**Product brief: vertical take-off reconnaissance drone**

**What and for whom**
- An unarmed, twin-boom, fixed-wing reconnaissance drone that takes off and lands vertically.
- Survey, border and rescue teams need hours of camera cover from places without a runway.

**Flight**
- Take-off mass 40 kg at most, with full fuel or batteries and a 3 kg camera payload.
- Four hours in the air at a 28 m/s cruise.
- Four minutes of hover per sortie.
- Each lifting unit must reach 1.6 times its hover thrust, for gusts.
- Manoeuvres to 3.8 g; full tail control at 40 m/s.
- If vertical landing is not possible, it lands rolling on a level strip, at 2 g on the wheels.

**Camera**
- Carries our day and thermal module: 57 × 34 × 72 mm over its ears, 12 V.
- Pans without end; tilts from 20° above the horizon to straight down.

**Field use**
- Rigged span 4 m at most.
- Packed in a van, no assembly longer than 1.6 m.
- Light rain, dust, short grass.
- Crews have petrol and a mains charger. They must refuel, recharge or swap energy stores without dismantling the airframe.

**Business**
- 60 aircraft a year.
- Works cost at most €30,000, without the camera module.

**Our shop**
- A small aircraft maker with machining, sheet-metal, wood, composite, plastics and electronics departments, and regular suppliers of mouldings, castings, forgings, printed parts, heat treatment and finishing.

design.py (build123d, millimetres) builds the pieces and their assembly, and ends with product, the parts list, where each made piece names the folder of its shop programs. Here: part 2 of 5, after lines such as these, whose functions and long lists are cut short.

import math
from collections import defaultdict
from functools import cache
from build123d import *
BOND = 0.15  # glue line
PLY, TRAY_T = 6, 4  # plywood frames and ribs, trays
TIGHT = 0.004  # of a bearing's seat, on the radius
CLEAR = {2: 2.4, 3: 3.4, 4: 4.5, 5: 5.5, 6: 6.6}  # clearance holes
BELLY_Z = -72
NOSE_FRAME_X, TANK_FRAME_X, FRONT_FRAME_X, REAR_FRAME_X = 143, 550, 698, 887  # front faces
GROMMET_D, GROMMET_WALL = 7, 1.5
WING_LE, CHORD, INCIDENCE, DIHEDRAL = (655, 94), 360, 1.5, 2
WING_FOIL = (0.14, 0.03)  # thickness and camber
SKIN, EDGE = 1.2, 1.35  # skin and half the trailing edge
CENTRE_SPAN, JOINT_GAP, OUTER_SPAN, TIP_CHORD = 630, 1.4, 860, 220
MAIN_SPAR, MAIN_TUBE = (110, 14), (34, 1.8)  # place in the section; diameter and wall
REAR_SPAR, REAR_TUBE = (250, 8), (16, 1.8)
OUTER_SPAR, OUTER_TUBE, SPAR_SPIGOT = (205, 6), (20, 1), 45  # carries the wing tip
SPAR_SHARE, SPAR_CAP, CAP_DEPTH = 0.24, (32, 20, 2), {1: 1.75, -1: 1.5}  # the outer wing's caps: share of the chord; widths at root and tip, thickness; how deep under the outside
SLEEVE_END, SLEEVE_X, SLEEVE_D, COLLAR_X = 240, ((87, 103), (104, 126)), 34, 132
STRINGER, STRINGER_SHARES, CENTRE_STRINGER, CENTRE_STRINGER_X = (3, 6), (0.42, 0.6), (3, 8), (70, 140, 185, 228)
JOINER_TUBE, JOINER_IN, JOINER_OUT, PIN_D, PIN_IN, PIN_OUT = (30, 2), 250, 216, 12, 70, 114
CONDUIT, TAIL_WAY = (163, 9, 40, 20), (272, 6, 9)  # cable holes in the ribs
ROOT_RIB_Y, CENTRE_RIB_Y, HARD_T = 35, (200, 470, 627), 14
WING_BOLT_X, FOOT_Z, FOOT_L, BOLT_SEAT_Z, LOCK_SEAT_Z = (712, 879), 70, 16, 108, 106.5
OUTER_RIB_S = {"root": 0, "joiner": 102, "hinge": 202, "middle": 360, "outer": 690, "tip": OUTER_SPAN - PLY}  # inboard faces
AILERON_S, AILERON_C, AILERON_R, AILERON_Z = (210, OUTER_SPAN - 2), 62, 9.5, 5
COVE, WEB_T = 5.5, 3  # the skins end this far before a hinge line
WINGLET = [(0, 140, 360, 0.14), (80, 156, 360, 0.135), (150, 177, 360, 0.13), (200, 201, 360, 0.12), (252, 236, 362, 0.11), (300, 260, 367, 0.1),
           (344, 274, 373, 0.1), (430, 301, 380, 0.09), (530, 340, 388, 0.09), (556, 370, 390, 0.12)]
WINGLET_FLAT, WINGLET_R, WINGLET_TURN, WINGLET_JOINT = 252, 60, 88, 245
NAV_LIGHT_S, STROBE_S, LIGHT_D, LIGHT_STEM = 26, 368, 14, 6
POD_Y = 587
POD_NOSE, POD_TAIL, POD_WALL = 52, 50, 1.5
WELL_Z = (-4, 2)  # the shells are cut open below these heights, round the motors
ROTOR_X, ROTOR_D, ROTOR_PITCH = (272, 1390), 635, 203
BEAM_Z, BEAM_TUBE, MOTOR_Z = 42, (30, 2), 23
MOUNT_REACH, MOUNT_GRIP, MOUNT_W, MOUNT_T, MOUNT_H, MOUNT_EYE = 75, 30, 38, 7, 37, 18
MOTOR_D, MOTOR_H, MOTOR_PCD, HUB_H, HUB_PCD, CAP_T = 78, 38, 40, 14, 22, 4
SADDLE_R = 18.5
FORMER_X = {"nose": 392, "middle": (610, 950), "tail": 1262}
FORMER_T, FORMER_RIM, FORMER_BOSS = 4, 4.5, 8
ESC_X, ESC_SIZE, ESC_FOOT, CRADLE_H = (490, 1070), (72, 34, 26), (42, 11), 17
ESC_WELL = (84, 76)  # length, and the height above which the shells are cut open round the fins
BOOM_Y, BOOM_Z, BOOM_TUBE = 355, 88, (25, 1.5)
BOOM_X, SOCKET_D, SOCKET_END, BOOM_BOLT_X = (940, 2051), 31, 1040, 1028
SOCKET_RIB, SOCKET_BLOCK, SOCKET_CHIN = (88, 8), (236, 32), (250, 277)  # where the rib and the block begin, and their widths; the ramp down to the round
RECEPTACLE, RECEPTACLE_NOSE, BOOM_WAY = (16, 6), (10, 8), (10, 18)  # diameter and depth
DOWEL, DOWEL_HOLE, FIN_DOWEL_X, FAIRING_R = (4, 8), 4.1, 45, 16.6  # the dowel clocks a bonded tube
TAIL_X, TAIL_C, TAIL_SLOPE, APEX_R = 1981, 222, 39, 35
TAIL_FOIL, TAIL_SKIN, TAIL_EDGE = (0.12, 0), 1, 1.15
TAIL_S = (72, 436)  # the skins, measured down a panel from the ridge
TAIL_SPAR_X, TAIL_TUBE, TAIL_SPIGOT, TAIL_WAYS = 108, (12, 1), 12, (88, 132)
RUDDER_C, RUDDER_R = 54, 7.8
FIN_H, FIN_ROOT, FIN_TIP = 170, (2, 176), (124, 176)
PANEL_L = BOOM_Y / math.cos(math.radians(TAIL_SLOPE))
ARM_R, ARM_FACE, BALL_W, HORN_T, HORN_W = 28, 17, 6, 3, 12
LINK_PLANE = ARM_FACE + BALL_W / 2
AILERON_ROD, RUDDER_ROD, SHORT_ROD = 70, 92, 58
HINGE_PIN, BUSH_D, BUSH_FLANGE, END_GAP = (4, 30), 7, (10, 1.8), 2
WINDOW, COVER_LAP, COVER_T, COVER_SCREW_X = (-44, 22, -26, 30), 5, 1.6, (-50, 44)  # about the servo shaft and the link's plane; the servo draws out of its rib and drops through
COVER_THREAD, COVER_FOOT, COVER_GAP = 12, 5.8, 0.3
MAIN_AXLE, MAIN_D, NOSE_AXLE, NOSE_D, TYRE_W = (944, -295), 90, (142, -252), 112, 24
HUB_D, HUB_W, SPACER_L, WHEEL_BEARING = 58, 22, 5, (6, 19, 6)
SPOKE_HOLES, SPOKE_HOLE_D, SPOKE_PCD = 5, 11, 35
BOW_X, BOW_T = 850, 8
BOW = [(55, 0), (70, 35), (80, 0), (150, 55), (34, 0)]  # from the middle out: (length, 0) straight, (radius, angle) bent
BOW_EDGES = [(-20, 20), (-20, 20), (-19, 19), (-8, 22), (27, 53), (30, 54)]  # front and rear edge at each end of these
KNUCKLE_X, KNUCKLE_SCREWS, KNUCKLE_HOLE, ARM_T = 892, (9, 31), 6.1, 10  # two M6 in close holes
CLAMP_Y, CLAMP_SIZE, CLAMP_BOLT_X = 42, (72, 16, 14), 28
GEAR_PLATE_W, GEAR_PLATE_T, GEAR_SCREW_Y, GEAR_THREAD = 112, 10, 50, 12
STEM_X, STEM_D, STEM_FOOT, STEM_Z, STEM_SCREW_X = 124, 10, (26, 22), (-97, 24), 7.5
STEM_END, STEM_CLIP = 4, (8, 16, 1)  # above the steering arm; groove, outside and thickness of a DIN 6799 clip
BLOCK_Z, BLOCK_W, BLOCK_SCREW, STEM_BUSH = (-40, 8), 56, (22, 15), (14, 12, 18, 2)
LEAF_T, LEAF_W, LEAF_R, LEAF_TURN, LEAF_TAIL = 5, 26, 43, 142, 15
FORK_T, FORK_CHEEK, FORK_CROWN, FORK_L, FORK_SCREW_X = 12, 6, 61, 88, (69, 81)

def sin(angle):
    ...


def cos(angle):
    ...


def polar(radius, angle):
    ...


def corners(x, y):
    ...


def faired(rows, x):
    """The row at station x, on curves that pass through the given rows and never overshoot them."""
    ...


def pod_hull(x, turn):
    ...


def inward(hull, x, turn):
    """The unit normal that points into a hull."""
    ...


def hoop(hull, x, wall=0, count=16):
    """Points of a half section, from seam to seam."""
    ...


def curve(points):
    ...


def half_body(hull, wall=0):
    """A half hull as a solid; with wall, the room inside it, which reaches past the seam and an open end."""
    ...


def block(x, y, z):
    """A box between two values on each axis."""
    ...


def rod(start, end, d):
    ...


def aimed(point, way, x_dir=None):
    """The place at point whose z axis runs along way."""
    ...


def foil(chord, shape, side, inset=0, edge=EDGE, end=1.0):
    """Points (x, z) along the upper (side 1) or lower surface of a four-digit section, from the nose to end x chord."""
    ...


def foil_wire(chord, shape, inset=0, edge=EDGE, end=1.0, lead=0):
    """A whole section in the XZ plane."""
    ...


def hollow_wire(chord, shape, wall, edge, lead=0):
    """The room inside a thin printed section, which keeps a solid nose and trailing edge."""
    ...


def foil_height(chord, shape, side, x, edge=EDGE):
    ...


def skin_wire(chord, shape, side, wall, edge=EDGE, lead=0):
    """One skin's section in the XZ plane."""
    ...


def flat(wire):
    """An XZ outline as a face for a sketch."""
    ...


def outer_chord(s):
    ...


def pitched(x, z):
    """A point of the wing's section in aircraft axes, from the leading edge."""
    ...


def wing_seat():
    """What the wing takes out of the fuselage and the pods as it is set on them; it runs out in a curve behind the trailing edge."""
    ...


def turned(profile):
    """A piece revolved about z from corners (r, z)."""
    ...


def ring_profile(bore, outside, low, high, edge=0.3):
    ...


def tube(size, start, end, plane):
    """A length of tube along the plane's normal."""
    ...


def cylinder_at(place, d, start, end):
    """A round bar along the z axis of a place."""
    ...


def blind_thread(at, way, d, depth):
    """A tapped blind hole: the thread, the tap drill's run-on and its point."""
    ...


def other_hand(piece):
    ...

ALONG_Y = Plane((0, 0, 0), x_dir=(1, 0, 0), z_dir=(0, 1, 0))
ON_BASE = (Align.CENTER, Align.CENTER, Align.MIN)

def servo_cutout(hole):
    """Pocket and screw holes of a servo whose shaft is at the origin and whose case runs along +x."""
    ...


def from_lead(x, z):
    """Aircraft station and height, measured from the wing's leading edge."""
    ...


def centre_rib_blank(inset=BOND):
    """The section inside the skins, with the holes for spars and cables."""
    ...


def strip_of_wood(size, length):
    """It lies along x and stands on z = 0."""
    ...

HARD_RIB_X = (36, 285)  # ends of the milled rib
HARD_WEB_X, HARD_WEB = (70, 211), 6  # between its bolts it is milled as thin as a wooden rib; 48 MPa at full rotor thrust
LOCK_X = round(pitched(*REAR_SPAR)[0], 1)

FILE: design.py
def make_hard_rib():  # carries the wing on the fuselage and the pods on the wing
    with BuildPart() as rib:
        with BuildSketch(Plane.XZ):
            add(Rot(0, 0, -INCIDENCE) * centre_rib_blank())
            with Locations((sum(HARD_RIB_X) / 2, 0)):
                Rectangle(HARD_RIB_X[1] - HARD_RIB_X[0], 100, mode=Mode.INTERSECT)
            for x in WING_BOLT_X:
                with Locations(from_lead(x, FOOT_Z + 8)):
                    Rectangle(FOOT_L, 16)
                with Locations(from_lead(x, BOLT_SEAT_Z + 15)):
                    RectangleRounded(18, 30, 3, mode=Mode.SUBTRACT)
            with Locations((LOCK_X + 22, LOCK_SEAT_Z + 15 - WING_LE[1])):
                RectangleRounded(60, 30, 3, mode=Mode.SUBTRACT)
            with Locations(pitched(78, 9), pitched(197, 9)):
                Circle(7, mode=Mode.SUBTRACT)
            fillet([v for v in vertices() if any(abs(abs(v.X + WING_LE[0] - x) - FOOT_L / 2) < 0.01 for x in WING_BOLT_X) and FOOT_Z + 1 < v.Y + WING_LE[1] < FOOT_Z + 15], 3)
        extrude(amount=HARD_T / 2, both=True)
        add([block(HARD_WEB_X, y, (-50, 50)) for y in ((-HARD_T, -HARD_WEB / 2), (HARD_WEB / 2, HARD_T))], mode=Mode.SUBTRACT)
        with Locations(*((x - WING_LE[0], 0) for x in WING_BOLT_X)):
            Cylinder(CLEAR[6] / 2, 100, mode=Mode.SUBTRACT)
        add(rod((LOCK_X, 0, 2), (LOCK_X, 0, 30), CLEAR[4]), mode=Mode.SUBTRACT)
    return rib.part


SOCKET_AT, SOCKET_Z = from_lead(BOOM_X[0], BOOM_Z)  # the floor of the boom's bore
SOCKET_L, SOCKET_BORE, SOCKET_LEAD = SOCKET_END - BOOM_X[0], BOOM_TUBE[0] + 0.1, 1
STRINGER_RELIEF = [(135, 50), (135, 24.5), (186, 23), (SOCKET_BLOCK[0] - 3, 16), (SOCKET_BLOCK[0] - 3, 50)]


def make_boom_socket():  # one piece of metal from the main spar, round the rear spar, to the boom
    radius, chin = SOCKET_D / 2, SOCKET_Z - SOCKET_BLOCK[1] / 2
    along_boom = aimed((SOCKET_AT, 0, SOCKET_Z), (1, 0, 0))
    with BuildSketch() as relief:
        Polygon(*STRINGER_RELIEF, align=None)
        fillet(vertices(), 4.2)
    with BuildPart() as socket:
        with BuildSketch(Plane.XZ):
            add(Rot(0, 0, -INCIDENCE) * (centre_rib_blank() - relief.sketch))
            with Locations((SOCKET_RIB[0], 0)):
                Rectangle(SOCKET_AT - SOCKET_RIB[0], 100, align=(Align.MIN, Align.CENTER), mode=Mode.INTERSECT)
            with Locations(pitched(207, 4)):
                Circle(7, mode=Mode.SUBTRACT)
            Polygon((SOCKET_CHIN[0], SOCKET_Z - 4), (SOCKET_CHIN[1], chin), (SOCKET_AT, chin), (SOCKET_AT, SOCKET_Z - 4), align=None)
        extrude(amount=SOCKET_BLOCK[1] / 2, both=True)
        add([block((0, SOCKET_BLOCK[0]), y, (-50, 50)) for y in ((-20, -SOCKET_RIB[1] / 2), (SOCKET_RIB[1] / 2, 20))], mode=Mode.SUBTRACT)
        add(cylinder_at(along_boom, SOCKET_D, 0, SOCKET_L))
        bore, seat, way = SOCKET_BORE / 2, RECEPTACLE[0] / 2, BOOM_WAY[0] / 2
        add(along_boom * turned([(0, -BOOM_WAY[1]), (way, -BOOM_WAY[1]), (way, -RECEPTACLE[1]), (seat, -RECEPTACLE[1]), (seat, 0), (bore, 0), (bore, SOCKET_L - SOCKET_LEAD),
                                 (bore + SOCKET_LEAD, SOCKET_L), (0, SOCKET_L)]), mode=Mode.SUBTRACT)
        x = BOOM_BOLT_X - WING_LE[0]
        add(rod((x, -20, SOCKET_Z), (x, 20, SOCKET_Z), 4.2), mode=Mode.SUBTRACT)
        for side in (-1, 1):  # flats for the bolt's head and nut
            add(rod((x, side * (radius - 1), SOCKET_Z), (x, side * (radius + 3), SOCKET_Z), 10), mode=Mode.SUBTRACT)
    return socket.part


def make_main_spar():
    return tube(MAIN_TUBE, -CENTRE_SPAN, CENTRE_SPAN, ALONG_Y)


def make_rear_spar():
    with BuildPart() as spar:
        add(tube(REAR_TUBE, -CENTRE_SPAN, CENTRE_SPAN, ALONG_Y))
        with Locations((0, -POD_Y), (0, POD_Y)):
            Cylinder(CLEAR[4] / 2, 20, align=ON_BASE, mode=Mode.SUBTRACT)
    return spar.part


# ================================================================ outer wings
AILERON_X = CHORD - AILERON_C
AILERON_MID = sum(AILERON_S) / 2
AILERON_SERVO = Pos(AILERON_X - AILERON_ROD, AILERON_MID, AILERON_Z)  # shaft, in the link's plane
WING_WEB_X = AILERON_X - AILERON_R - 2 - WEB_T


def window_cutouts(x, y):
    """The servo window and the holes for its cover's screws, in plan."""
    x0, x1, y0, y1 = WINDOW
    with BuildSketch() as cutouts:
        with Locations((x + (x0 + x1) / 2, y + (y0 + y1) / 2)):
            RectangleRounded(x1 - x0, y1 - y0, 5)
        with Locations(*((x + dx, y - LINK_PLANE - PLY / 2) for dx in COVER_SCREW_X)):
            Circle(COVER_FOOT / 2 + 0.4)
    return cutouts.sketch


def outer_skin_cutouts(side):
    with BuildSketch() as cutouts:
        with Locations((AILERON_X - COVE, AILERON_S[0] - END_GAP)):
            RectangleRounded(200, OUTER_SPAN, 3.5, align=Align.MIN)
        if side < 0:
            add(window_cutouts(AILERON_SERVO.position.X, AILERON_MID))
    return cutouts.sketch


@cache
def outer_skin(side):
    with BuildPart() as skin:
        add(Solid.make_loft([Pos(0, s, 0) * skin_wire(outer_chord(s), WING_FOIL, side, SKIN, lead=CHORD - outer_chord(s)) for s in (0, OUTER_SPAN)], ruled=True))
        extrude(outer_skin_cutouts(side), amount=50, both=True, mode=Mode.SUBTRACT)
    return skin.part


def make_right_upper_skin():
    return outer_skin(1)


def make_right_lower_skin():
    return outer_skin(-1)


def make_left_upper_skin():
    return other_hand(outer_skin(1))


def make_left_lower_skin():
    return other_hand(outer_skin(-1))


def in_outer_wing(at, s):
    """Where a tube of the centre wing's direction meets the outer wing at s."""
    return at[0], at[1] / cos(DIHEDRAL) - s * sin(DIHEDRAL) / cos(DIHEDRAL)


def skin_point(share, side, s):
    """On the outside of an outer wing's upper (1) or lower skin, at that share of the chord."""
    chord = outer_chord(s)
    return Vector(CHORD - (1 - share) * chord, s, foil_height(chord, WING_FOIL, side, share * chord))


def under_skin(share, side, depth):
    """The place at the root, so deep under a skin, whose x runs outboard at that share of the chord and whose z points into the wing."""
    root = skin_point(share, side, 0)
    along, across = skin_point(share, side, OUTER_SPAN) - root, skin_point(share + 0.01, side, 0) - skin_point(share - 0.01, side, 0)
    into = along.cross(across).normalized() * side
    return aimed(root + into * depth, into, along)


def at_station(place, s):
    """Where the x axis of a place meets station s."""
    plane = Plane(place)
    return plane.origin + plane.x_dir * (s - plane.origin.Y) / plane.x_dir.Y


def cap_place(side, deeper=0):
    return under_skin(SPAR_SHARE, side, CAP_DEPTH[side] + deeper)


def cap_width(s):
    return SPAR_CAP[0] + (SPAR_CAP[1] - SPAR_CAP[0]) * s / OUTER_SPAN


STRINGERS = [under_skin(share, 1, SKIN + BOND) for share in STRINGER_SHARES]
SPAR_SWEEP = math.degrees(math.atan((1 - SPAR_SHARE) * (CHORD - TIP_CHORD) / OUTER_SPAN))
SPAR_WEB = aimed((SPAR_SHARE * CHORD, 0, 0), (0, 0, 1), (sin(SPAR_SWEEP), cos(SPAR_SWEEP), 0))
WEB_LAP_Z, WEB_SLOT, WEB_WAY = 6, WEB_T + 1.1, (290, 5)  # the web and the ribs are halved into each other at this height; where the lights' leads cross the web


def notch(place, width, depth, s):
    """The seat of a cap or stringer in the rib whose inboard face is at s."""
    plane, middle = Plane(place), at_station(place, s + PLY / 2)
    with BuildSketch() as seat:
        with Locations(Pos(middle.X, middle.Z) * Rot(0, 0, math.degrees(math.atan2(-plane.z_dir.X, plane.z_dir.Z))) * Pos(0, depth + BOND)):
            Rectangle((width + PLY * plane.x_dir.X) / plane.x_dir.Y + 2 * BOND, depth + 5, align=(Align.CENTER, Align.MAX))
    return seat.sketch


def outer_rib_blank(s, end):
    """The section inside the skins for a rib whose inboard face is at s, back to station end, with the seats of what runs through it."""
    chord = outer_chord(s + PLY)
    seats = [notch(cap_place(side), cap_width(s), SPAR_CAP[2], s) for side in (1, -1) if s > 0]
    seats += [notch(place, *STRINGER, s) for place in STRINGERS if 0 < s < OUTER_RIB_S["outer"]]
    with BuildSketch() as blank:
        add(flat(foil_wire(chord, WING_FOIL, SKIN + BOND, end=1 - (CHORD - end) / chord, lead=CHORD - chord)))
        for seat in seats:
            add(seat, mode=Mode.SUBTRACT)
        if SLEEVE_END < s < OUTER_RIB_S["tip"]:
            with Locations((at_station(SPAR_WEB, s + PLY / 2).X, WEB_LAP_Z)):
                Rectangle(WEB_SLOT, 40, align=(Align.CENTER, Align.MIN), mode=Mode.SUBTRACT)
    return blank.sketch


def nose_way(s):
    """The middle of the opening in the nose of a rib."""
    return round(CHORD - 0.875 * outer_chord(s + PLY)), 4


def outer_rib(name):
    s = OUTER_RIB_S[name]
    with BuildPart() as rib:
        with BuildSketch(Plane.XZ):
            add(outer_rib_blank(s, CHORD - 28 if s < AILERON_S[0] else WING_WEB_X - BOND))
            for at, d, reach in ((MAIN_SPAR, JOINER_TUBE[0], PLY), (REAR_SPAR, PIN_D, PIN_OUT)):
                if s < reach:
                    with Locations(in_outer_wing(at, s + PLY / 2)):
                        Circle(d / 2 + 0.15, mode=Mode.SUBTRACT)
            if name == "root":
                with Locations(CONDUIT[:2]):
                    RectangleRounded(CONDUIT[2], CONDUIT[3] + 0.6, 6, mode=Mode.SUBTRACT)
                with Locations((52, 6)):
                    SlotOverall(46, 16, mode=Mode.SUBTRACT)
            elif s < OUTER_RIB_S["outer"]:
                with Locations(CONDUIT[:2]):
                    SlotOverall(28, 14, mode=Mode.SUBTRACT)
            else:
                with Locations(OUTER_SPAR):
                    Circle(OUTER_TUBE[0] / 2 + 0.1, mode=Mode.SUBTRACT)
            if 0 < s < SLEEVE_END:  # the joiner's sleeve carries the nose of these two
                with Locations((COLLAR_X + BOND, 0)):
                    Rectangle(2 * COLLAR_X, 100, align=(Align.MAX, Align.CENTER), mode=Mode.SUBTRACT)
            if s > SLEEVE_END:
                with Locations(nose_way(s)):
                    SlotOverall(22, 10, mode=Mode.SUBTRACT)
                with Locations((248, 4)):
                    SlotOverall(44, 10, mode=Mode.SUBTRACT)
            if name == "hinge":
                with Locations((AILERON_X, AILERON_Z)):
                    Circle(BUSH_D / 2 + 0.05, mode=Mode.SUBTRACT)
        extrude(amount=PLY / 2, both=True)
    return rib.part


def make_root_rib():
    return outer_rib("root")


def make_joiner_rib():
    return outer_rib("joiner")


def make_hinge_rib():
    return outer_rib("hinge")


def make_middle_rib():
    return outer_rib("middle")


def make_outer_rib():
    return outer_rib("outer")


def make_tip_rib():
    return outer_rib("tip")


WING_SERVO_RIB_S = AILERON_MID - LINK_PLANE - PLY
WING_LIGHT_WAY, COMPASS_WAY, COMPASS_S = (112, 4), (165, 6), 640


def cover_threads(section, x):
    return [blind_thread((x + dx, 0, z), (0, 0, 1), 3, COVER_THREAD) for dx, _, z in cover_seats(section, x)]


def make_wing_servo_rib():
    with BuildPart() as rib:
        with BuildSketch(Plane.XZ):
            add(outer_rib_blank(WING_SERVO_RIB_S, WING_WEB_X - BOND))
            with Locations(Pos(AILERON_X - AILERON_ROD, AILERON_Z) * Rot(0, 0, 180)):
                add(servo_cutout(3), mode=Mode.SUBTRACT)
            with Locations(WING_LIGHT_WAY, COMPASS_WAY):
                Circle(GROMMET_D / 2, mode=Mode.SUBTRACT)
        extrude(amount=PLY / 2, both=True)
        add(cover_threads(wing_at_servo, AILERON_X - AILERON_ROD), mode=Mode.SUBTRACT)
    return rib.part


def make_wing_web():  # closes the wing ahead of the aileron
    ends = AILERON_S[0] - END_GAP + BOND, OUTER_SPAN
    x = WING_WEB_X + WEB_T
    top, bottom = ([(s, foil_height(outer_chord(s), WING_FOIL, side, x - CHORD + outer_chord(s)) - side * (SKIN + BOND)) for s in ends] for side in (1, -1))
    with BuildPart() as web:
        with BuildSketch(Plane.YZ):
            Polygon(*bottom, *top[::-1], align=None)
        extrude(amount=WEB_T / 2, both=True)
    return web.part


def make_spar_cap():  # bonded to the skin; 15 MPa for each g where the joiner ends
    ends = PLY + 2.4, OUTER_SPAN / cos(SPAR_SWEEP) - 1.5
    with BuildPart() as cap:
        with BuildSketch():
            Polygon(*((x, side * cap_width(x) / 2) for side in (-1, 1) for x in ends[::-side]), align=None)
        extrude(amount=SPAR_CAP[2])
    return cap.part


def make_spar_web():  # joins the caps from the joiner's sleeve to the tip rib
    ends = JOINER_OUT + 4, OUTER_RIB_S["tip"] - 0.4
    top, bottom = ([(s / cos(SPAR_SWEEP), at_station(cap_place(side, SPAR_CAP[2] + 0.22), s).Z) for s in ends] for side in (1, -1))
    with BuildPart() as web:
        with BuildSketch(Plane.XZ):
            Polygon(*bottom, *top[::-1], align=None)
            with Locations(*(((s + PLY / 2) / cos(SPAR_SWEEP), WEB_LAP_Z + BOND) for s in (OUTER_RIB_S["middle"], WING_SERVO_RIB_S, OUTER_RIB_S["outer"]))):
                Rectangle(PLY + 0.7, 40, align=(Align.CENTER, Align.MAX), mode=Mode.SUBTRACT)
            with Locations(WEB_WAY):
                SlotOverall(30, 9, mode=Mode.SUBTRACT)
        extrude(amount=WEB_T / 2, both=True)
    return web.part


def make_wing_stringer():  # keeps the upper skin from buckling
    return strip_of_wood(STRINGER, OUTER_RIB_S["outer"] - PLY)


@cache
def make_right_joiner_sleeve():  # bonded round the joiner and between the caps, which it loads in shear, 1 MPa at 5.7 g
    level, (x, z) = Rot(-DIHEDRAL, 0, 0), MAIN_SPAR
    with BuildPart() as sleeve:
        add(Solid.make_loft([Wire.make_polygon([(front, s, -30), (rear, s, -30), (rear, s, 45), (front, s, 45)]) for s, (front, rear) in zip((PLY, SLEEVE_END), SLEEVE_X)], ruled=True))
        add(level * rod((x, 0, z), (x, JOINER_OUT + 2, z), SLEEVE_D))
        add([cap_place(side, SPAR_CAP[2] + 0.1) * block((-50, 300), (-60, 60), (-40, 0)) for side in (1, -1)], mode=Mode.SUBTRACT)
        for s in (OUTER_RIB_S["joiner"], OUTER_RIB_S["hinge"]):
            with BuildSketch(Plane.XZ.offset(-s - PLY)):
                add(outer_rib_blank(s, COLLAR_X))
                with Locations((nose_way(s)[0], 6)):
                    SlotOverall(50 - s / 10, 16, mode=Mode.SUBTRACT)
            extrude(amount=PLY)
        add(block((0, 200), (-10, PLY + BOND), (-50, 50)), mode=Mode.SUBTRACT)
        add(level * rod((x, 0, z), (x, JOINER_OUT + 0.1, z), JOINER_TUBE[0] + 2 * BOND), mode=Mode.SUBTRACT)
        add(SPAR_WEB * block(((JOINER_OUT + 3.8) / cos(SPAR_SWEEP), 300), (-WEB_T / 2 - BOND, WEB_T / 2 + BOND), (-50, 50)), mode=Mode.SUBTRACT)
    return sleeve.part


def make_left_joiner_sleeve():
    return other_hand(make_right_joiner_sleeve())


OUTER_SPAR_L, JOINER_L = OUTER_SPAN + SPAR_SPIGOT - OUTER_RIB_S["outer"], JOINER_IN + JOINER_OUT
JOINER = [(JOINER_TUBE[0] / 2 - r, end * (JOINER_L / 2 - back)) for end, way in ((-1, 1), (1, -1)) for r, back in [(JOINER_TUBE[1], 0), (1, 0), (0, 2)][::way]]


def make_outer_spar():
    return tube(OUTER_TUBE, -OUTER_SPAR_L / 2, OUTER_SPAR_L / 2, ALONG_Y)


def make_joiner():  # with a lead-in at each end
    return turned(JOINER)


LOCK_Y = POD_Y - CENTRE_SPAN - JOINT_GAP
INCIDENCE_PIN = [(0, -PIN_IN), (PIN_D / 2 - 1.5, -PIN_IN), (PIN_D / 2, 3 - PIN_IN), (PIN_D / 2, PIN_OUT - 0.5), (PIN_D / 2 - 0.5, PIN_OUT), (0, PIN_OUT)]


def make_incidence_pin():  # the lock screw goes into its cross hole
    with BuildPart() as pin:
        add(turned(INCIDENCE_PIN))
        add(rod((0, -10, LOCK_Y), (0, 10, LOCK_Y), 4), mode=Mode.SUBTRACT)
    return pin.part


def surface_slope(chord, radius):
    return math.degrees(math.asin((radius - 1) / (chord - 1)))


def horn_slot():
    with BuildSketch() as slot:
        with Locations((sum(HORN_SLOT_X) / 2, (BALL_W + HORN_T) / -2)):
            SlotOverall(HORN_SLOT_X[1] - HORN_SLOT_X[0] + HORN_T + 6, HORN_T + 0.2)
    return slot.sketch


def surface_section(chord, radius):
    """A control surface about its hinge line: round nose and flat faces that run to the trailing edge."""
    slope = surface_slope(chord, radius)
    nose, tail = polar(radius, 90 - slope), (chord, 1 - (1 - sin(slope)) * sin(slope))
    with BuildSketch() as section:
        with BuildLine():
            ThreePointArc(nose, (-radius, 0), (nose[0], -nose[1]))
            Polyline(nose, tail, (tail[0], -tail[1]), (nose[0], -nose[1]))
        make_face()
    return section.sketch


HORN_SLOT_X = (3, 23)
PIN_DEPTH = HINGE_PIN[1] - END_GAP - PLY


def control_surface(chord, radius, length):
    with BuildPart() as surface:
        extrude(Plane.XZ * surface_section(chord, radius), amount=length / 2, both=True)
        extrude(Rot(0, surface_slope(chord, radius), 0) * horn_slot(), amount=20, both=True, mode=Mode.SUBTRACT)
        r = HINGE_PIN[0] / 2 + 0.05
        for side in (-1, 1):
            add(aimed((0, side * length / 2, 0), (0, -side, 0)) * turned([(0, -1), (r, -1), (r, PIN_DEPTH), (0, PIN_DEPTH + 0.6 * r)]), mode=Mode.SUBTRACT)
    return surface.part


def make_aileron():
    return control_surface(AILERON_C, AILERON_R, AILERON_S[1] - AILERON_S[0])


def make_ruddervator():
    return control_surface(RUDDER_C, RUDDER_R, TAIL_S[1] - TAIL_S[0] - 2 * END_GAP)


def make_horn():
    with BuildPart() as horn:
        with BuildSketch(Plane.XZ):
            Polygon((HORN_SLOT_X[0], 4), (HORN_SLOT_X[0], -13), (-3.5, 3.5 - ARM_R), (4, -3 - ARM_R), (HORN_SLOT_X[1], -10), (HORN_SLOT_X[1], 2), align=None)
            with Locations((0, -ARM_R)):
                Circle(HORN_W / 2 - 1)
                Circle(1.5, mode=Mode.SUBTRACT)
        extrude(amount=HORN_T / 2, both=True)
    return horn.part


HINGE_BUSH = [(2.05, 0.3 - PLY), (2.35, -PLY), (BUSH_D / 2 - 0.3, -PLY), (BUSH_D / 2, 0.3 - PLY), (BUSH_D / 2, 0), (BUSH_FLANGE[0] / 2, 0), (BUSH_FLANGE[0] / 2, BUSH_FLANGE[1]),
              (2.35, BUSH_FLANGE[1]), (2.05, BUSH_FLANGE[1] - 0.3)]


def make_hinge_bush():
    return turned(HINGE_BUSH)


def servo_cover(section, x, rib):
    """A lap plate under the lower skin, with a slot for the servo's arm; two feet stand on the rib. section(y) gives chord, foil, edge and leading edge y from the link's plane."""
    x0, x1, y0, y1 = WINDOW[0] - 2 * COVER_LAP, COVER_SCREW_X[1] + COVER_LAP + 1, WINDOW[2] - COVER_LAP, WINDOW[3] + COVER_LAP
    wires = []
    for y in (y0 - 1, y1 + 1):
        chord, shape, edge, lead = section(y)
        inner, outer = ([(lead - x + u, y, z) for u, z in foil(chord, shape, -1, -gap, edge)[3:]] for gap in (COVER_GAP, COVER_T))
        wires.append(Wire([curve(inner), Edge.make_line(inner[-1], outer[-1]), curve(outer), Edge.make_line(outer[0], inner[0])]))
    with BuildPart() as cover:
        add(Solid.make_loft(wires, ruled=True))
        for at in cover_seats(section, x):
            add([rod(at, Vector(at) + (0, 0, 1.4), 8), rod(at, Vector(at) + (0, 0, 4.6), COVER_FOOT)])
        extrude(Pos(-x, 0, 0) * (Plane.XZ * rib), amount=40, mode=Mode.SUBTRACT)
        with BuildSketch():
            with Locations(((x0 + x1) / 2, (y0 + y1) / 2)):
                RectangleRounded(x1 - x0, y1 - y0, 6)
            with Locations((2, -1)):
                RectangleRounded(38, 16, 4, mode=Mode.SUBTRACT)
            with Locations(*(at[:2] for at in cover_seats(section, x))):
                Circle(CLEAR[3] / 2, mode=Mode.SUBTRACT)
        extrude(amount=40, both=True, mode=Mode.INTERSECT)
    return cover.part


def cover_seats(section, x):
    """Where the heads of a cover's two screws bear."""
    y = -LINK_PLANE - PLY / 2
    chord, shape, edge, lead = section(y)
    return [(dx, y, round(foil_height(chord, shape, -1, x + dx - lead, edge) - COVER_T - 0.6, 1)) for dx in COVER_SCREW_X]


def wing_at_servo(y):
    chord = outer_chord(AILERON_MID + y)
    return chord, WING_FOIL, EDGE, CHORD - chord


def tail_at_servo(y):
    return TAIL_C, TAIL_FOIL, TAIL_EDGE, 0


def make_right_wing_cover():
    return servo_cover(wing_at_servo, AILERON_X - AILERON_ROD, outer_rib_blank(WING_SERVO_RIB_S, WING_WEB_X - BOND))


def make_left_wing_cover():
    return other_hand(make_right_wing_cover())


def winglet_place(s):
    """Where a winglet's section lies, s along it from its root."""
    bent = min(max(s - WINGLET_FLAT, 0), WINGLET_R * math.radians(WINGLET_TURN))
    turn = math.degrees(bent / WINGLET_R)
    return Pos(0, min(s, WINGLET_FLAT), WINGLET_R) * Rot(turn, 0, 0) * Pos(0, max(s - WINGLET_FLAT, 0) - bent, -WINGLET_R)


def winglet_section(s):
    lead, trail, thick = faired(WINGLET, s)
    return trail - lead, (thick, WING_FOIL[1] * thick / WING_FOIL[0] * max(1 - s / 500, 0.3)), EDGE - s / 1000, lead


def winglet_body(stations, wall=0):
    wires = []
    for s in stations:
        chord, shape, edge, lead = winglet_section(s)
        wires.append(winglet_place(s) * (hollow_wire(chord, shape, wall, edge, lead) if wall else foil_wire(chord, shape, edge=edge, lead=lead)))
    return Solid.make_loft(wires)


def winglet_light(s, share):
    """The seat of a light on the underside or outside, at that share of the chord; z points out."""
    chord, shape, edge, lead = winglet_section(s)
    (x, z), (x1, z1) = ((u, foil_height(chord, shape, -1, u, edge)) for u in (share * chord, share * chord + 0.5))
    return winglet_place(s) * aimed((lead + x, 0, z), (z1 - z, 0, x - x1)) * Pos(0, 0, 0.6)


WINGLET_LIGHTS = [(NAV_LIGHT_S, 0.07), (STROBE_S, 0.38)]


WINGLET_STATIONS = [0, 40, 80, 120, 160, 190, 215, 235, 252, 270, 288, 306, 324, 342, 360, 378, 396, 415, 440, 468, 496, 520, 540, 556]
TONGUE_AT, TONGUE, TONGUE_WAY = (280, 1.5), (48, 8, 14), (16, 4)  # the winglet's joint to the wing tip


@cache
def winglet_outside():
    return winglet_body(WINGLET_STATIONS)


def light_boss(light):
    """The seat of a light, and the hole for its stem."""
    return (light * Solid.make_cylinder(LIGHT_D / 2, 3.5, Plane((0, 0, -3.5))), light * Solid.make_cylinder(LIGHT_STEM / 2 + 0.1, 6, Plane((0, 0, -5))))


def along_tongue(size, start, end, taper=0):
    """A slot-shaped bar between two distances inboard of the winglet's joint."""
    with BuildPart() as bar:
        with BuildSketch(Plane.XZ.offset(start - WINGLET_JOINT)):
            with Locations(TONGUE_AT):
                SlotOverall(*size)
        extrude(amount=end - start)
        if taper:
            chamfer(faces().sort_by(Axis.Y)[0].edges(), taper)
    return bar.part


@cache
def make_right_wing_tip():  # wing tip and winglet are sintered apart and bonded
    with BuildPart() as tip:
        add(winglet_outside())
        add(block((0, 500), (WINGLET_JOINT, 400), (-50, 400)), mode=Mode.SUBTRACT)
        add(winglet_body([9, 40, 80, 120, 160, 190, 215, WINGLET_JOINT - TONGUE[2]], 1.3), mode=Mode.SUBTRACT)
        x, z = OUTER_SPAR  # spar socket, cable ways and hinge seat
        add(rod((x, 1, z), (x, SPAR_SPIGOT + 2, z), OUTER_TUBE[0] + 4))
        add(block((x - 1, x + 1), (1, SPAR_SPIGOT + 2), (-8, 18.8)))
        add(rod((x, -1, z), (x, SPAR_SPIGOT + 3, z), OUTER_TUBE[0] + 0.3), mode=Mode.SUBTRACT)
        add([rod((172, -1, 4), (172, 12, 4), 12), rod((248, -1, 6), (248, 12, 6), 12)], mode=Mode.SUBTRACT)
        add(rod((AILERON_X, -1, AILERON_Z), (AILERON_X, PLY + 1, AILERON_Z), BUSH_D + 0.1), mode=Mode.SUBTRACT)
        add(along_tongue((TONGUE[0] + 2 * BOND, TONGUE[1] + 2 * BOND), -1, TONGUE[2] + 2), mode=Mode.SUBTRACT)
        boss, stem = light_boss(winglet_light(*WINGLET_LIGHTS[0]))
        add(boss)
        add(stem, mode=Mode.SUBTRACT)
    return tip.part


def make_left_wing_tip():
    return other_hand(make_right_wing_tip())


@cache
def make_right_winglet():
    with BuildPart() as winglet:
        add(winglet_outside())
        add(block((0, 500), (-10, WINGLET_JOINT + 0.05), (-50, 400)), mode=Mode.SUBTRACT)
        add(winglet_body([s for s in WINGLET_STATIONS if WINGLET_JOINT < s < 400], 1.6), mode=Mode.SUBTRACT)
        add(along_tongue(TONGUE[:2], -1, TONGUE[2] - 1, taper=0.8))
        add(along_tongue(TONGUE_WAY, WINGLET_JOINT - WINGLET_FLAT - 2, TONGUE[2]), mode=Mode.SUBTRACT)
        boss, stem = light_boss(winglet_light(*WINGLET_LIGHTS[1]))
        add(boss)
        add(stem, mode=Mode.SUBTRACT)
    return winglet.part


def make_left_winglet():
    return other_hand(make_right_winglet())


# ================================================================ tail
RUDDER_X = TAIL_C - RUDDER_C
TAIL_MID, TAIL_L = sum(TAIL_S) / 2, TAIL_S[1] - TAIL_S[0]
RUDDER_SERVO_X = RUDDER_X - RUDDER_ROD
TAIL_WEB_X = RUDDER_X - RUDDER_R - 2 - WEB_T


def tail_skin_cutouts(side):
    with BuildSketch() as cutouts:
        with Locations((RUDDER_X - COVE + 50, 0)):
            Rectangle(100, 2 * TAIL_L)
        if side < 0:
            add(window_cutouts(RUDDER_SERVO_X, 0))
    return cutouts.sketch


@cache
def tail_skin(side):
    with BuildPart() as skin:
        with BuildSketch(Plane.XZ):
            add(flat(skin_wire(TAIL_C, TAIL_FOIL, side, TAIL_SKIN, TAIL_EDGE)))
        extrude(amount=TAIL_L / 2, both=True)
        extrude(tail_skin_cutouts(side), amount=30, both=True, mode=Mode.SUBTRACT)
    return skin.part


def make_tail_upper_skin():
    return tail_skin(1)


def make_right_tail_skin():
    return tail_skin(-1)


def make_left_tail_skin():
    return other_hand(tail_skin(-1))


def tail_rib_blank():
    with BuildSketch() as blank:
        add(flat(foil_wire(TAIL_C, TAIL_FOIL, TAIL_SKIN + BOND, TAIL_EDGE, (TAIL_WEB_X - BOND) / TAIL_C)))
        with Locations((TAIL_SPAR_X, 0)):
            Circle(TAIL_TUBE[0] / 2 + 0.1, mode=Mode.SUBTRACT)
        with Locations((TAIL_WAYS[1], 0)):
            Circle(GROMMET_D / 2, mode=Mode.SUBTRACT)
    return blank.sketch


def make_tail_rib():
    with BuildPart() as rib:
        with BuildSketch(Plane.XZ):
            add(tail_rib_blank())
            with Locations((TAIL_WAYS[0] - 22, 0)):
                SlotOverall(56, 12, mode=Mode.SUBTRACT)
        extrude(amount=PLY / 2, both=True)
    return rib.part


def make_tail_servo_rib():
    with BuildPart() as rib:
        with BuildSketch(Plane.XZ):
            add(tail_rib_blank())
            with Locations(Pos(RUDDER_SERVO_X, 0) * Rot(0, 0, 180)):
                add(servo_cutout(3), mode=Mode.SUBTRACT)
        extrude(amount=PLY / 2, both=True)
        add(cover_threads(tail_at_servo, RUDDER_SERVO_X), mode=Mode.SUBTRACT)
    return rib.part


def make_tail_web():
    with BuildPart() as web:
        with BuildSketch(Plane.YZ):
            Rectangle(TAIL_L, round(2 * (foil_height(TAIL_C, TAIL_FOIL, 1, TAIL_WEB_X + WEB_T, TAIL_EDGE) - TAIL_SKIN - BOND), 1))
        extrude(amount=WEB_T / 2, both=True)
    return web.part


def make_tail_spar():
    return tube(TAIL_TUBE, -TAIL_L / 2 - TAIL_SPIGOT, TAIL_L / 2 + TAIL_SPIGOT, ALONG_Y)


def make_right_tail_cover():
    return servo_cover(tail_at_servo, RUDDER_SERVO_X, tail_rib_blank())


def make_left_tail_cover():
    return other_hand(make_right_tail_cover())


def tail_section(wall=0):
    return Face(hollow_wire(TAIL_C, TAIL_FOIL, wall, TAIL_EDGE) if wall else foil_wire(TAIL_C, TAIL_FOIL, edge=TAIL_EDGE))


def panel_sockets(s, way):
    """Holes in the end wall of apex or fin for the spar, the hinge bush, cables and powder."""
    holes = ((TAIL_SPAR_X, TAIL_TUBE[0] + 0.3, TAIL_SPIGOT + 1), (RUDDER_X, BUSH_D + 0.1, PLY + 1), (TAIL_WAYS[0], 10, 16), (TAIL_WAYS[1], 8, 16), (48, 14, 16))
    return [rod((x, s - way, 0), (x, s + way * depth, 0), d) for x, d, depth in holes]


APEX_DROP = APEX_R / cos(TAIL_SLOPE)
APEX_LIGHT = Pos(88, 0, APEX_R - APEX_DROP + 13.6)


def make_tail_apex():
    slope, bend = Rot(-TAIL_SLOPE, 0, 0), APEX_R * math.tan(math.radians(TAIL_SLOPE))

    def body(wall, end):
        start = slope * Pos(0, bend, 0) * tail_section(wall)
        leg = Solid.extrude(start, (slope * Pos(0, end - bend, 0)).position)
        return Solid.revolve(start, 2 * TAIL_SLOPE, Axis((0, 0, -APEX_DROP), (1, 0, 0))).fuse(leg, leg.mirror(Plane.XZ))

    with BuildPart() as apex:
        add(body(0, TAIL_S[0] - 0.05))
        add(body(1.3, TAIL_S[0] - 8), mode=Mode.SUBTRACT)
        for hole in panel_sockets(TAIL_S[0], -1):
            add([slope * hole, (slope * hole).mirror(Plane.XZ)], mode=Mode.SUBTRACT)
        boss, stem = light_boss(APEX_LIGHT)
        add(boss)
        add(stem, mode=Mode.SUBTRACT)
    return apex.part


@cache
def make_right_fin():
    """The tail's lower corner, about the boom's axis: panel end, boom socket and lower fin."""
    slope, along_boom = Rot(-TAIL_SLOPE, 0, 0), aimed((0, 0, 0), (1, 0, 0))
    end, depth, bore = TAIL_S[1] + 0.05 - PANEL_L, BOOM_X[1] - TAIL_X, BOOM_TUBE[0] / 2 + BOND

    def blade(wall, top, bottom):
        wires = []
        for z in (top, bottom):
            lead, trail = (root + (tip - root) * z / FIN_H for root, tip in zip(FIN_ROOT, FIN_TIP))
            section = hollow_wire(trail - lead, (0.09, 0), wall, 0.8, lead) if wall else foil_wire(trail - lead, (0.09, 0), edge=0.8, lead=lead)
            wires.append(Pos(0, 0, -z) * Rot(90, 0, 0) * section)
        return Solid.make_loft(wires, ruled=True)

    with BuildPart() as fairing:
        with BuildSketch(Plane.XZ):
            with BuildLine():
                side = Spline((FAIRING_R - 2.2, -6), (FAIRING_R - 0.4, 20), (FAIRING_R, 60), (15, 110), (10.5, 165), (3, TAIL_C + 1))
                Polyline(side @ 0, (0, -6), (0, TAIL_C + 1), side @ 1)
            make_face()
        revolve(axis=Axis.Z)
    with BuildPart() as fin:
        add(along_boom * fairing.part)
        add(slope * Solid.extrude(Pos(0, end, 0) * tail_section(), (0, -end - 1, 0)))
        add(blade(0, 2, FIN_H))
        add(blade(1.2, 19, FIN_H - 40), mode=Mode.SUBTRACT)  # hollow inside
        add(along_boom * turned([(0, -7), (bore + 0.6, -7), (bore, -5), (bore, depth), (9, depth), (9, 125), (6, 142), (0, 142)]), mode=Mode.SUBTRACT)
        add([rod((x, 0, 0), (x, 0, -24), 6) for x in (84, 112)], mode=Mode.SUBTRACT)
        add([slope * hole for hole in panel_sockets(end, 1)[:4]], mode=Mode.SUBTRACT)
        add(rod((FIN_DOWEL_X, 0, 0), (FIN_DOWEL_X, 30, 0), DOWEL_HOLE), mode=Mode.SUBTRACT)
    return fin.part


def make_left_fin():
    return other_hand(make_right_fin())


BOOM_HOLES = [(BOOM_BOLT_X - BOOM_X[0], 4.2), (TAIL_X + FIN_DOWEL_X - BOOM_X[0], DOWEL_HOLE)]


def make_boom():
    with BuildPart() as boom:
        add(tube(BOOM_TUBE, 0, BOOM_X[1] - BOOM_X[0], Plane.YZ))
        add([rod((x, -15, 0), (x, 15, 0), d) for x, d in BOOM_HOLES], mode=Mode.SUBTRACT)
    return boom.part


# ================================================================ pods
BEAM_X = ROTOR_X[0] + MOUNT_REACH, ROTOR_X[1] - MOUNT_REACH
BEAM_HOLES = [(BEAM_X[0] + MOUNT_GRIP / 2, 4.2), *((x, DOWEL_HOLE) for x in WING_BOLT_X), (BEAM_X[1] - MOUNT_GRIP / 2, 4.2)]  # motor mounts and saddles
FORMERS = ROTOR_X[0], FORMER_X["nose"], *FORMER_X["middle"], FORMER_X["tail"]


def shell_screw(x, hand=1, out=0):
    """A point on the screw that holds a pod shell to a former, so far outside the shell, and the way out; the shells come off to free motors and controllers."""
    way = Vector(round(-inward(pod_hull, x, 90).X, 2), 1, 0).normalized()
    point = Vector(*(round(v, 2) for v in pod_hull(x, 90))) + way * out
    return (point.X, hand * point.Y, point.Z), (way.X, hand * way.Y, 0)


def along_shell_screw(x, hand, deep, d):
    return rod(shell_screw(x, hand, 2)[0], shell_screw(x, hand, -deep)[0], d)


def controller_wells():
    """The controllers' fins stand open in the air that the rotors draw"""
    with BuildSketch(Plane.XZ) as wells:
        with Locations(*((x, ESC_WELL[1]) for x in ESC_X)):
            RectangleRounded(ESC_WELL[0], 50, 6.5, align=(Align.CENTER, Align.MIN))
    return wells.sketch

@cache
def make_right_pod_shell():
    with BuildPart() as shell:
        add(half_body(pod_hull))
        add(half_body(pod_hull, POD_WALL), mode=Mode.SUBTRACT)
        add(wing_seat(), mode=Mode.SUBTRACT)
        for x, z in zip(ROTOR_X, WELL_Z):
            add(block((x - 150, x + 150), (-60, 60), (-60, z)), mode=Mode.SUBTRACT)
        extrude(controller_wells(), amount=60, both=True, mode=Mode.SUBTRACT)
        add([along_shell_screw(x, 1, 4, CLEAR[3]) for x in FORMERS], mode=Mode.SUBTRACT)
    return shell.part


def make_left_pod_shell():
    return other_hand(make_right_pod_shell())


def make_pod_beam():
    half = (BEAM_X[1] - BEAM_X[0]) / 2
    with BuildPart() as beam:
        add(tube(BEAM_TUBE, -half, half, Plane.YZ))
        for x, d in BEAM_HOLES:
            add(rod((x - sum(BEAM_X) / 2, -20, 0), (x - sum(BEAM_X) / 2, 20, 0), d), mode=Mode.SUBTRACT)
    return beam.part


def pod_former(x):
    """A frame on the beam, with an insert's boss on each side. It is open for leads and cooling air: the middle ones on top, the others round a hub.
    The one over the front motor stands on the motor mount instead, with a spigot in its plate."""
    def section(station, inset=0):
        half = [(y, z) for _, y, z in hoop(pod_hull, station, POD_WALL + BOND + inset)]
        return Face(Wire([curve(half), curve([(-y, z) for y, z in half])]))

    z, plate = pod_hull(x, 90)[2], MOTOR_Z + MOUNT_T + 0.05
    with BuildPart() as former:
        with BuildSketch(Plane.YZ):
            Rectangle(120, 200)
            if x in FORMER_X["middle"]:
                with Locations((0, BEAM_Z + 39)):
                    RectangleRounded(36, 40, 4, mode=Mode.SUBTRACT)
                with Locations((0, BEAM_Z + 70)):
                    Rectangle(130, 80, mode=Mode.SUBTRACT)
            elif x in ROTOR_X:
                add(section(x, FORMER_RIM), mode=Mode.SUBTRACT)
                with Locations((0, z - FORMER_BOSS / 2)):
                    Rectangle(120, 100, align=(Align.CENTER, Align.MAX), mode=Mode.SUBTRACT)
                    Rectangle(120, plate + FORMER_BOSS * 1.5 - z, align=(Align.CENTER, Align.MIN))
                with Locations((0, plate)):
                    Rectangle(MOTOR_PCD + 16, 40, align=(Align.CENTER, Align.MAX), mode=Mode.SUBTRACT)
            else:
                add(section(x, FORMER_RIM), mode=Mode.SUBTRACT)
                with Locations((0, BEAM_Z)):
                    Circle(BEAM_TUBE[0] / 2 + 4)
                with Locations((0, z)):
                    Rectangle(100, FORMER_BOSS + 2)
        extrude(amount=FORMER_T / 2, both=True)
        add([Pos(-x, 0, 0) * along_shell_screw(x, hand, 13, FORMER_BOSS) for hand in (-1, 1)])
        ends = (-FORMER_BOSS / 2 - 2, FORMER_BOSS / 2 + 2)
        add(Solid.make_loft([Plane.YZ.offset(dx) * section(x + dx).outer_wire() for dx in ends], ruled=True), mode=Mode.INTERSECT)
        if x in ROTOR_X:
            add(Pos(0, 0, plate) * turned([(0, 3), (12, 3), (12, 0), (MOUNT_EYE / 2 - BOND, 0), (MOUNT_EYE / 2 - BOND, -5), (MOUNT_EYE / 2 - 1, -6), (0, -6)]))
        else:
            add(rod((-10, 0, BEAM_Z), (10, 0, BEAM_Z), BEAM_TUBE[0] + 2 * BOND), mode=Mode.SUBTRACT)
        add([Pos(-x, 0, 0) * along_shell_screw(x, hand, 10, 4) for hand in (-1, 1)], mode=Mode.SUBTRACT)
    return former.part


def make_motor_former():  # holds the shells 5 mm off the bell
    return pod_former(ROTOR_X[0])


def make_nose_former():
    return pod_former(FORMER_X["nose"])


def make_middle_former():
    return pod_former(FORMER_X["middle"][0])


def make_tail_former():
    return pod_former(FORMER_X["tail"])


MOTOR_SCREWS = [polar(MOTOR_PCD / 2, 45 + 90 * k) for k in range(4)]


def make_motor_mount():  # the motor hangs under the origin
    x, z = MOUNT_REACH + MOUNT_GRIP / 2, BEAM_Z - MOTOR_Z
    with BuildPart() as mount:
        with BuildSketch():
            Circle(MOTOR_PCD / 2 + 7)
            Rectangle(MOUNT_REACH + MOUNT_GRIP, MOUNT_W, align=(Align.MIN, Align.CENTER))
            fillet([v for v in vertices() if 10 < v.X < 30], 12)
            with Locations(*MOTOR_SCREWS):
                Circle(CLEAR[4] / 2, mode=Mode.SUBTRACT)
            Circle(MOUNT_EYE / 2, mode=Mode.SUBTRACT)
            with Locations((44, 0)):
                SlotOverall(34, 16, mode=Mode.SUBTRACT)
        extrude(amount=MOUNT_T)
        with Locations((x, 0, 0)):
            Box(MOUNT_GRIP, MOUNT_W, MOUNT_H, align=ON_BASE)
        add(rod((MOUNT_REACH, 0, z), (MOUNT_REACH + MOUNT_GRIP, 0, z), BEAM_TUBE[0] + 0.1), mode=Mode.SUBTRACT)
        add(rod((x, -25, z), (x, 25, z), 4.2), mode=Mode.SUBTRACT)
    return mount.part


def make_pod_saddle():  # about the beam's axis
    top = FOOT_Z - BEAM_Z
    with BuildPart() as saddle:
        with BuildSketch(Plane.YZ):
            Circle(SADDLE_R)
            Rectangle(HARD_T, top, align=(Align.CENTER, Align.MIN))
            fillet([v for v in vertices() if 10 < v.Y < top - 1], 4)
            Circle(BEAM_TUBE[0] / 2 + 0.05, mode=Mode.SUBTRACT)
        extrude(amount=10, both=True)
        Cylinder(3, 40, align=ON_BASE, mode=Mode.SUBTRACT)
        add(rod((0, -25, 0), (0, 25, 0), DOWEL_HOLE), mode=Mode.SUBTRACT)
    return saddle.part


def make_controller_cradle():  # about the beam's axis
    with BuildPart() as cradle:
        with BuildSketch(Plane.YZ):
            with Locations((0, CRADLE_H)):
                RectangleRounded(ESC_SIZE[1] + 2, 14, 1.5, align=(Align.CENTER, Align.MAX))
            Circle(BEAM_TUBE[0] / 2 + 0.1, mode=Mode.SUBTRACT)
        extrude(amount=5, both=True)
        with Locations((0, -ESC_FOOT[1]), (0, ESC_FOOT[1])):
            Cylinder(1.5, 60, mode=Mode.SUBTRACT)
    return cradle.part


ROTOR_CAP = [(0, 0), (17.5, 0), (18, 0.5), (18, CAP_T - 1.5), (16.5, CAP_T), (0, CAP_T)]


def make_rotor_cap():
    with BuildPart() as cap:
        add(turned(ROTOR_CAP))
        with PolarLocations(HUB_PCD / 2, 2):
            Cylinder(CLEAR[4] / 2, 20, mode=Mode.SUBTRACT)
    return cap.part


# ================================================================ landing gear
def bow_stations():
    """(y, z, slope) at each end of the bow's straights and bends, on the middle of the plate."""
    y, z, slope = 0, -BOW_T / 2, 0
    stations = [(y, z, slope)]
    for size, turn in BOW:
        if turn:
            y, z = y + size * (sin(slope + turn) - sin(slope)), z + size * (cos(slope + turn) - cos(slope))
        else:
            y, z = y + size * cos(slope), z - size * sin(slope)
        slope += turn
        stations.append((y, z, slope))
    return stations


LEG_Y, LEG_Z, _ = bow_stations()[-1]
KNUCKLE_HOLES = [(KNUCKLE_X - BOW_X, LEG_Z + up) for up in KNUCKLE_SCREWS]


def make_main_bow():
    with BuildPart() as bow:
        for (size, turn), (y, z, slope), before, after in zip(BOW, bow_stations(), BOW_EDGES, BOW_EDGES[1:]):
            start, sections = Pos(0, y, z) * Rot(-slope, 0, 0), []
            for share in [k / 8 for k in range(9)] if turn else (0, 1):
                front, rear = (a + (b - a) * share for a, b in zip(before, after))
                place = Pos(0, 0, -size) * Rot(-turn * share, 0, 0) * Pos(0, 0, size) if turn else Pos(0, size * share, 0)
                sections.append(start * place * Wire.make_polygon([(front, 0, -BOW_T / 2), (rear, 0, -BOW_T / 2), (rear, 0, BOW_T / 2), (front, 0, BOW_T / 2)]))
            add(Solid.make_loft(sections, ruled=not turn))
        for x, z in KNUCKLE_HOLES:
            add(rod((x, LEG_Y - BOW_T, z), (x, LEG_Y + BOW_T, z), KNUCKLE_HOLE), mode=Mode.SUBTRACT)
        mirror(about=Plane.XZ)
    return bow.part


def make_gear_clamp():
    long, wide, high = CLAMP_SIZE
    with BuildPart() as clamp:
        with BuildSketch():
            SlotOverall(long, wide)
            with Locations((-CLAMP_BOLT_X, 0), (CLAMP_BOLT_X, 0)):
                Circle(CLEAR[6] / 2, mode=Mode.SUBTRACT)
        extrude(amount=high - 0.3)
        with Locations((0, 0, high - BOW_T)):
            Box(2 * BOW_EDGES[0][1] + 0.4, 2 * wide, high, align=ON_BASE, mode=Mode.SUBTRACT)
    return clamp.part


GEAR_PLATE_X = FRONT_FRAME_X + PLY - BOW_X, REAR_FRAME_X - BOW_X


def gear_plate_threads():
    return [((x, side * GEAR_SCREW_Y, GEAR_PLATE_T / 2), (way, 0, 0)) for x, way in zip(GEAR_PLATE_X, (1, -1)) for side in (-1, 1)]


def make_gear_plate():  # spans from one wing frame to the other, so that no landing load bends the belly
    front, rear = GEAR_PLATE_X
    with BuildPart() as plate:
        with BuildSketch():
            with Locations((front, 0)):
                RectangleRounded(rear - front, GEAR_PLATE_W, 2, align=(Align.MIN, Align.CENTER))
            with Locations((front + 10, 0)):
                RectangleRounded(-CLAMP_BOLT_X - front - 24, GEAR_PLATE_W - 26, 12, align=(Align.MIN, Align.CENTER), mode=Mode.SUBTRACT)
            RectangleRounded(54, 60, 10, mode=Mode.SUBTRACT)
            with Locations(*corners(CLAMP_BOLT_X, CLAMP_Y)):
                Circle(3, mode=Mode.SUBTRACT)
        extrude(amount=GEAR_PLATE_T)
        add([blind_thread(at, way, 4, GEAR_THREAD) for at, way in gear_plate_threads()], mode=Mode.SUBTRACT)
    return plate.part


ARM_HOLES = [(BOW_X + x - MAIN_AXLE[0], BELLY_Z + z - MAIN_AXLE[1]) for x, z in KNUCKLE_HOLES]


def make_axle_arm():  # about the axle
    (x, low), (_, high) = ARM_HOLES
    with BuildPart() as arm:
        with BuildSketch(Plane.XZ):
            with BuildLine():
                heel = CenterArc((x, low), 11, 180, 78)
                boss = CenterArc((0, 0), 9, 258, 157)
                head = CenterArc((x, high), 11, 55, 125)
                for one, other in ((heel, boss), (boss, head), (head, heel)):
                    Line(one @ 1, other @ 0)
            make_face()
            Circle(3.02, mode=Mode.SUBTRACT)
            with Locations(*ARM_HOLES):
                Circle(3, mode=Mode.SUBTRACT)
        extrude(amount=ARM_T / 2, both=True)
    return arm.part


BEARING_FACE = SPACER_L / 2 + WHEEL_BEARING[2]
SEAT_R, RIM_R = WHEEL_BEARING[1] / 2 - TIGHT, HUB_D / 2
HUB_HALF = [(8.25, SPACER_L / 2), (SEAT_R, SPACER_L / 2), (SEAT_R, BEARING_FACE - 0.4), (SEAT_R + 0.4, BEARING_FACE), (RIM_R - 5, BEARING_FACE), (RIM_R - 2.5, HUB_W / 2),
            (RIM_R - 0.5, HUB_W / 2), (RIM_R, HUB_W / 2 - 0.5), (RIM_R, 4), (RIM_R + 2, 2)]
WHEEL_HUB = HUB_HALF + [(r, -z) for r, z in HUB_HALF[::-1]]
WHEEL_SPACER = ring_profile(6.1, 9, 0, SPACER_L, 0.2)


def make_wheel_hub():
    with BuildPart() as hub:
        add(turned(WHEEL_HUB))
        with PolarLocations(SPOKE_PCD / 2, SPOKE_HOLES):
            Cylinder(SPOKE_HOLE_D / 2, 2 * HUB_W, mode=Mode.SUBTRACT)
    return hub.part


def make_wheel_spacer():
    return turned(WHEEL_SPACER)


MAIN_GRIP = 2 * BEARING_FACE + SPACER_L + ARM_T
NOSE_GRIP = 2 * (BEARING_FACE + SPACER_L + FORK_CHEEK)
AXLE_HEAD = (9.5, 6)


def axle_profile(grip):
    end, r = grip + 9, AXLE_HEAD[0] / 2
    return [(0, -AXLE_HEAD[1]), (r - 0.5, -AXLE_HEAD[1]), (r, 0.5 - AXLE_HEAD[1]), (r, 0), (3, 0), (3, end - 0.8), (2.2, end), (0, end)]


def axle(grip):
    """A fitted bolt with an M6 end and a 4 mm hexagon socket; the shank runs along +z."""
    with BuildPart() as bolt:
        add(turned(axle_profile(grip)))
        add(Pos(0, 0, -AXLE_HEAD[1]) * turned([(0, 0), (2, 0), (2, 3.6), (0, 4.8)]), mode=Mode.SUBTRACT)
        with BuildSketch(Plane.XY.offset(-AXLE_HEAD[1])):
            RegularPolygon(2, 6, major_radius=False)
        extrude(amount=3, mode=Mode.SUBTRACT)
    return bolt.part


def make_main_axle():
    return axle(MAIN_GRIP)


def make_nose_axle():
    return axle(NOSE_GRIP)


FORK_SLOPE = 180 - LEAF_TURN
LEAF_END_Z = STEM_Z[0] - LEAF_T / 2 - LEAF_R * (1 - cos(LEAF_TURN))
LEAF_END_X = NOSE_AXLE[0] + ((FORK_T + LEAF_T) / 2 + (NOSE_AXLE[1] - LEAF_END_Z) * cos(FORK_SLOPE)) / sin(FORK_SLOPE)
LEAF_RUN = STEM_X - LEAF_END_X - LEAF_R * sin(LEAF_TURN)  # from the stem to the bend
LEAF_REACH = (NOSE_AXLE[0] - LEAF_END_X) * cos(FORK_SLOPE) - (NOSE_AXLE[1] - LEAF_END_Z) * sin(FORK_SLOPE)  # from the bend to the axle
LEAF_LEG = LEAF_REACH - FORK_CROWN - 1
FORK = Pos(NOSE_AXLE[0], 0, NOSE_AXLE[1]) * Rot(0, FORK_SLOPE, 0) * Rot(0, 0, 180)  # x runs up the fork


def make_nose_leaf():  # the stem stands on the origin
    with BuildPart() as leaf:
        with BuildSketch(Plane.XZ):
            with BuildLine() as path:
                Line((LEAF_TAIL, -LEAF_T / 2), (-LEAF_RUN, -LEAF_T / 2))
                bend = CenterArc((-LEAF_RUN, -LEAF_T / 2 - LEAF_R), LEAF_R, 90, LEAF_TURN)
                Line(bend @ 1, bend @ 1 + (bend % 1) * LEAF_LEG)
            trace(path.line, LEAF_T)
        extrude(amount=LEAF_W / 2, both=True)
        with Locations((-STEM_SCREW_X, 0), (STEM_SCREW_X, 0)):
            Cylinder(CLEAR[4] / 2, 3 * LEAF_T, mode=Mode.SUBTRACT)
        with Locations(*(Pos(-STEM_X, 0, -STEM_Z[0]) * FORK * Pos(x, 0, FORK_T / 2) for x in FORK_SCREW_X)):
            Cylinder(CLEAR[4] / 2, 3 * LEAF_T, mode=Mode.SUBTRACT)
    return leaf.part


def make_nose_fork():  # about the axle
    inner = BEARING_FACE + SPACER_L
    outer = inner + FORK_CHEEK
    with BuildPart() as fork:
        with BuildSketch():
            Polygon((-8, -outer), (FORK_CROWN + 4, -outer), (FORK_CROWN + 14, -LEAF_W / 2), (FORK_L, -LEAF_W / 2), (FORK_L, LEAF_W / 2), (FORK_CROWN + 14, LEAF_W / 2),
                    (FORK_CROWN + 4, outer), (-8, outer), align=None)
            fillet([v for v in vertices() if v.X > 0], 5)
            RectangleRounded(2 * FORK_CROWN, 2 * inner, 7, mode=Mode.SUBTRACT)
            with Locations(*((x, 0) for x in FORK_SCREW_X)):
                Circle(2, mode=Mode.SUBTRACT)
        extrude(amount=FORK_T / 2, both=True)
        add(rod((0, -30, 0), (0, 30, 0), 6.04), mode=Mode.SUBTRACT)
    return fork.part


STEM_TOP = STEM_Z[1] - STEM_Z[0]  # of the steering arm
STEM_L, STEM_SHOULDER, STEM_FLAT = STEM_TOP + STEM_END, BLOCK_Z[0] - STEM_BUSH[3] - 0.1 - STEM_Z[0], (4, STEM_TOP - 12, STEM_TOP - 4)
STEM_GROOVE = STEM_TOP + 0.05, STEM_TOP + STEM_CLIP[2] + 0.1
NOSE_STEM = [(0, 0), (STEM_FOOT[0] / 2 - 0.5, 0), (STEM_FOOT[0] / 2, 0.5), (STEM_FOOT[0] / 2, STEM_FOOT[1] - 5), (8, STEM_FOOT[1]), (8, STEM_SHOULDER), (STEM_D / 2, STEM_SHOULDER),
             (STEM_D / 2, STEM_L - 0.6), (STEM_D / 2 - 0.6, STEM_L), (0, STEM_L)]


def make_nose_stem():
    with BuildPart() as stem:
        add(turned(NOSE_STEM))
        add(block((STEM_FLAT[0], 10), (-10, 10), STEM_FLAT[1:]), mode=Mode.SUBTRACT)  # for the set screw, with a shoulder at both ends
        add(turned([(r, z) for r, ends in ((STEM_CLIP[0] / 2, STEM_GROOVE), (STEM_D, STEM_GROOVE[::-1])) for z in ends]), mode=Mode.SUBTRACT)  # the leg hangs on a clip
        add([blind_thread((side * STEM_SCREW_X, 0, 0), (0, 0, 1), 4, 12) for side in (-1, 1)], mode=Mode.SUBTRACT)
    return stem.part


STEERING_BUSH = [(5.04, 0.4 - STEM_BUSH[1]), (5.44, -STEM_BUSH[1]), (STEM_BUSH[0] / 2 - 0.4, -STEM_BUSH[1]), (STEM_BUSH[0] / 2 + 0.02, 1 - STEM_BUSH[1]), (STEM_BUSH[0] / 2 + 0.02, 0),
                 (STEM_BUSH[2] / 2, 0), (STEM_BUSH[2] / 2, STEM_BUSH[3]), (5.44, STEM_BUSH[3]), (5.04, STEM_BUSH[3] - 0.4)]


def make_steering_bush():
    return turned(STEERING_BUSH)


def make_steering_block():
    back, high = NOSE_FRAME_X - STEM_X, BLOCK_Z[1] - BLOCK_Z[0]
    with BuildPart() as bearing:
        with BuildSketch():
            Circle(11)
            Rectangle(back, 22, align=(Align.MIN, Align.CENTER))
            with Locations((back - 4, 0)):
                Rectangle(8, BLOCK_W)
            fillet([v for v in vertices() if abs(v.X - back + 8) < 0.1 and abs(v.Y) < 12], 6.5)
            Circle(STEM_BUSH[0] / 2, mode=Mode.SUBTRACT)
        extrude(amount=high / 2, both=True)
        add([rod((back - 9, y, z), (back + 1, y, z), 4) for y, z in corners(*BLOCK_SCREW)], mode=Mode.SUBTRACT)
    return bearing.part


STEERING_HUB_H, STEERING_ARM_T, SET_SCREW_Z = STEM_Z[1] - BLOCK_Z[1] - STEM_BUSH[3] - 0.1, 4, 8
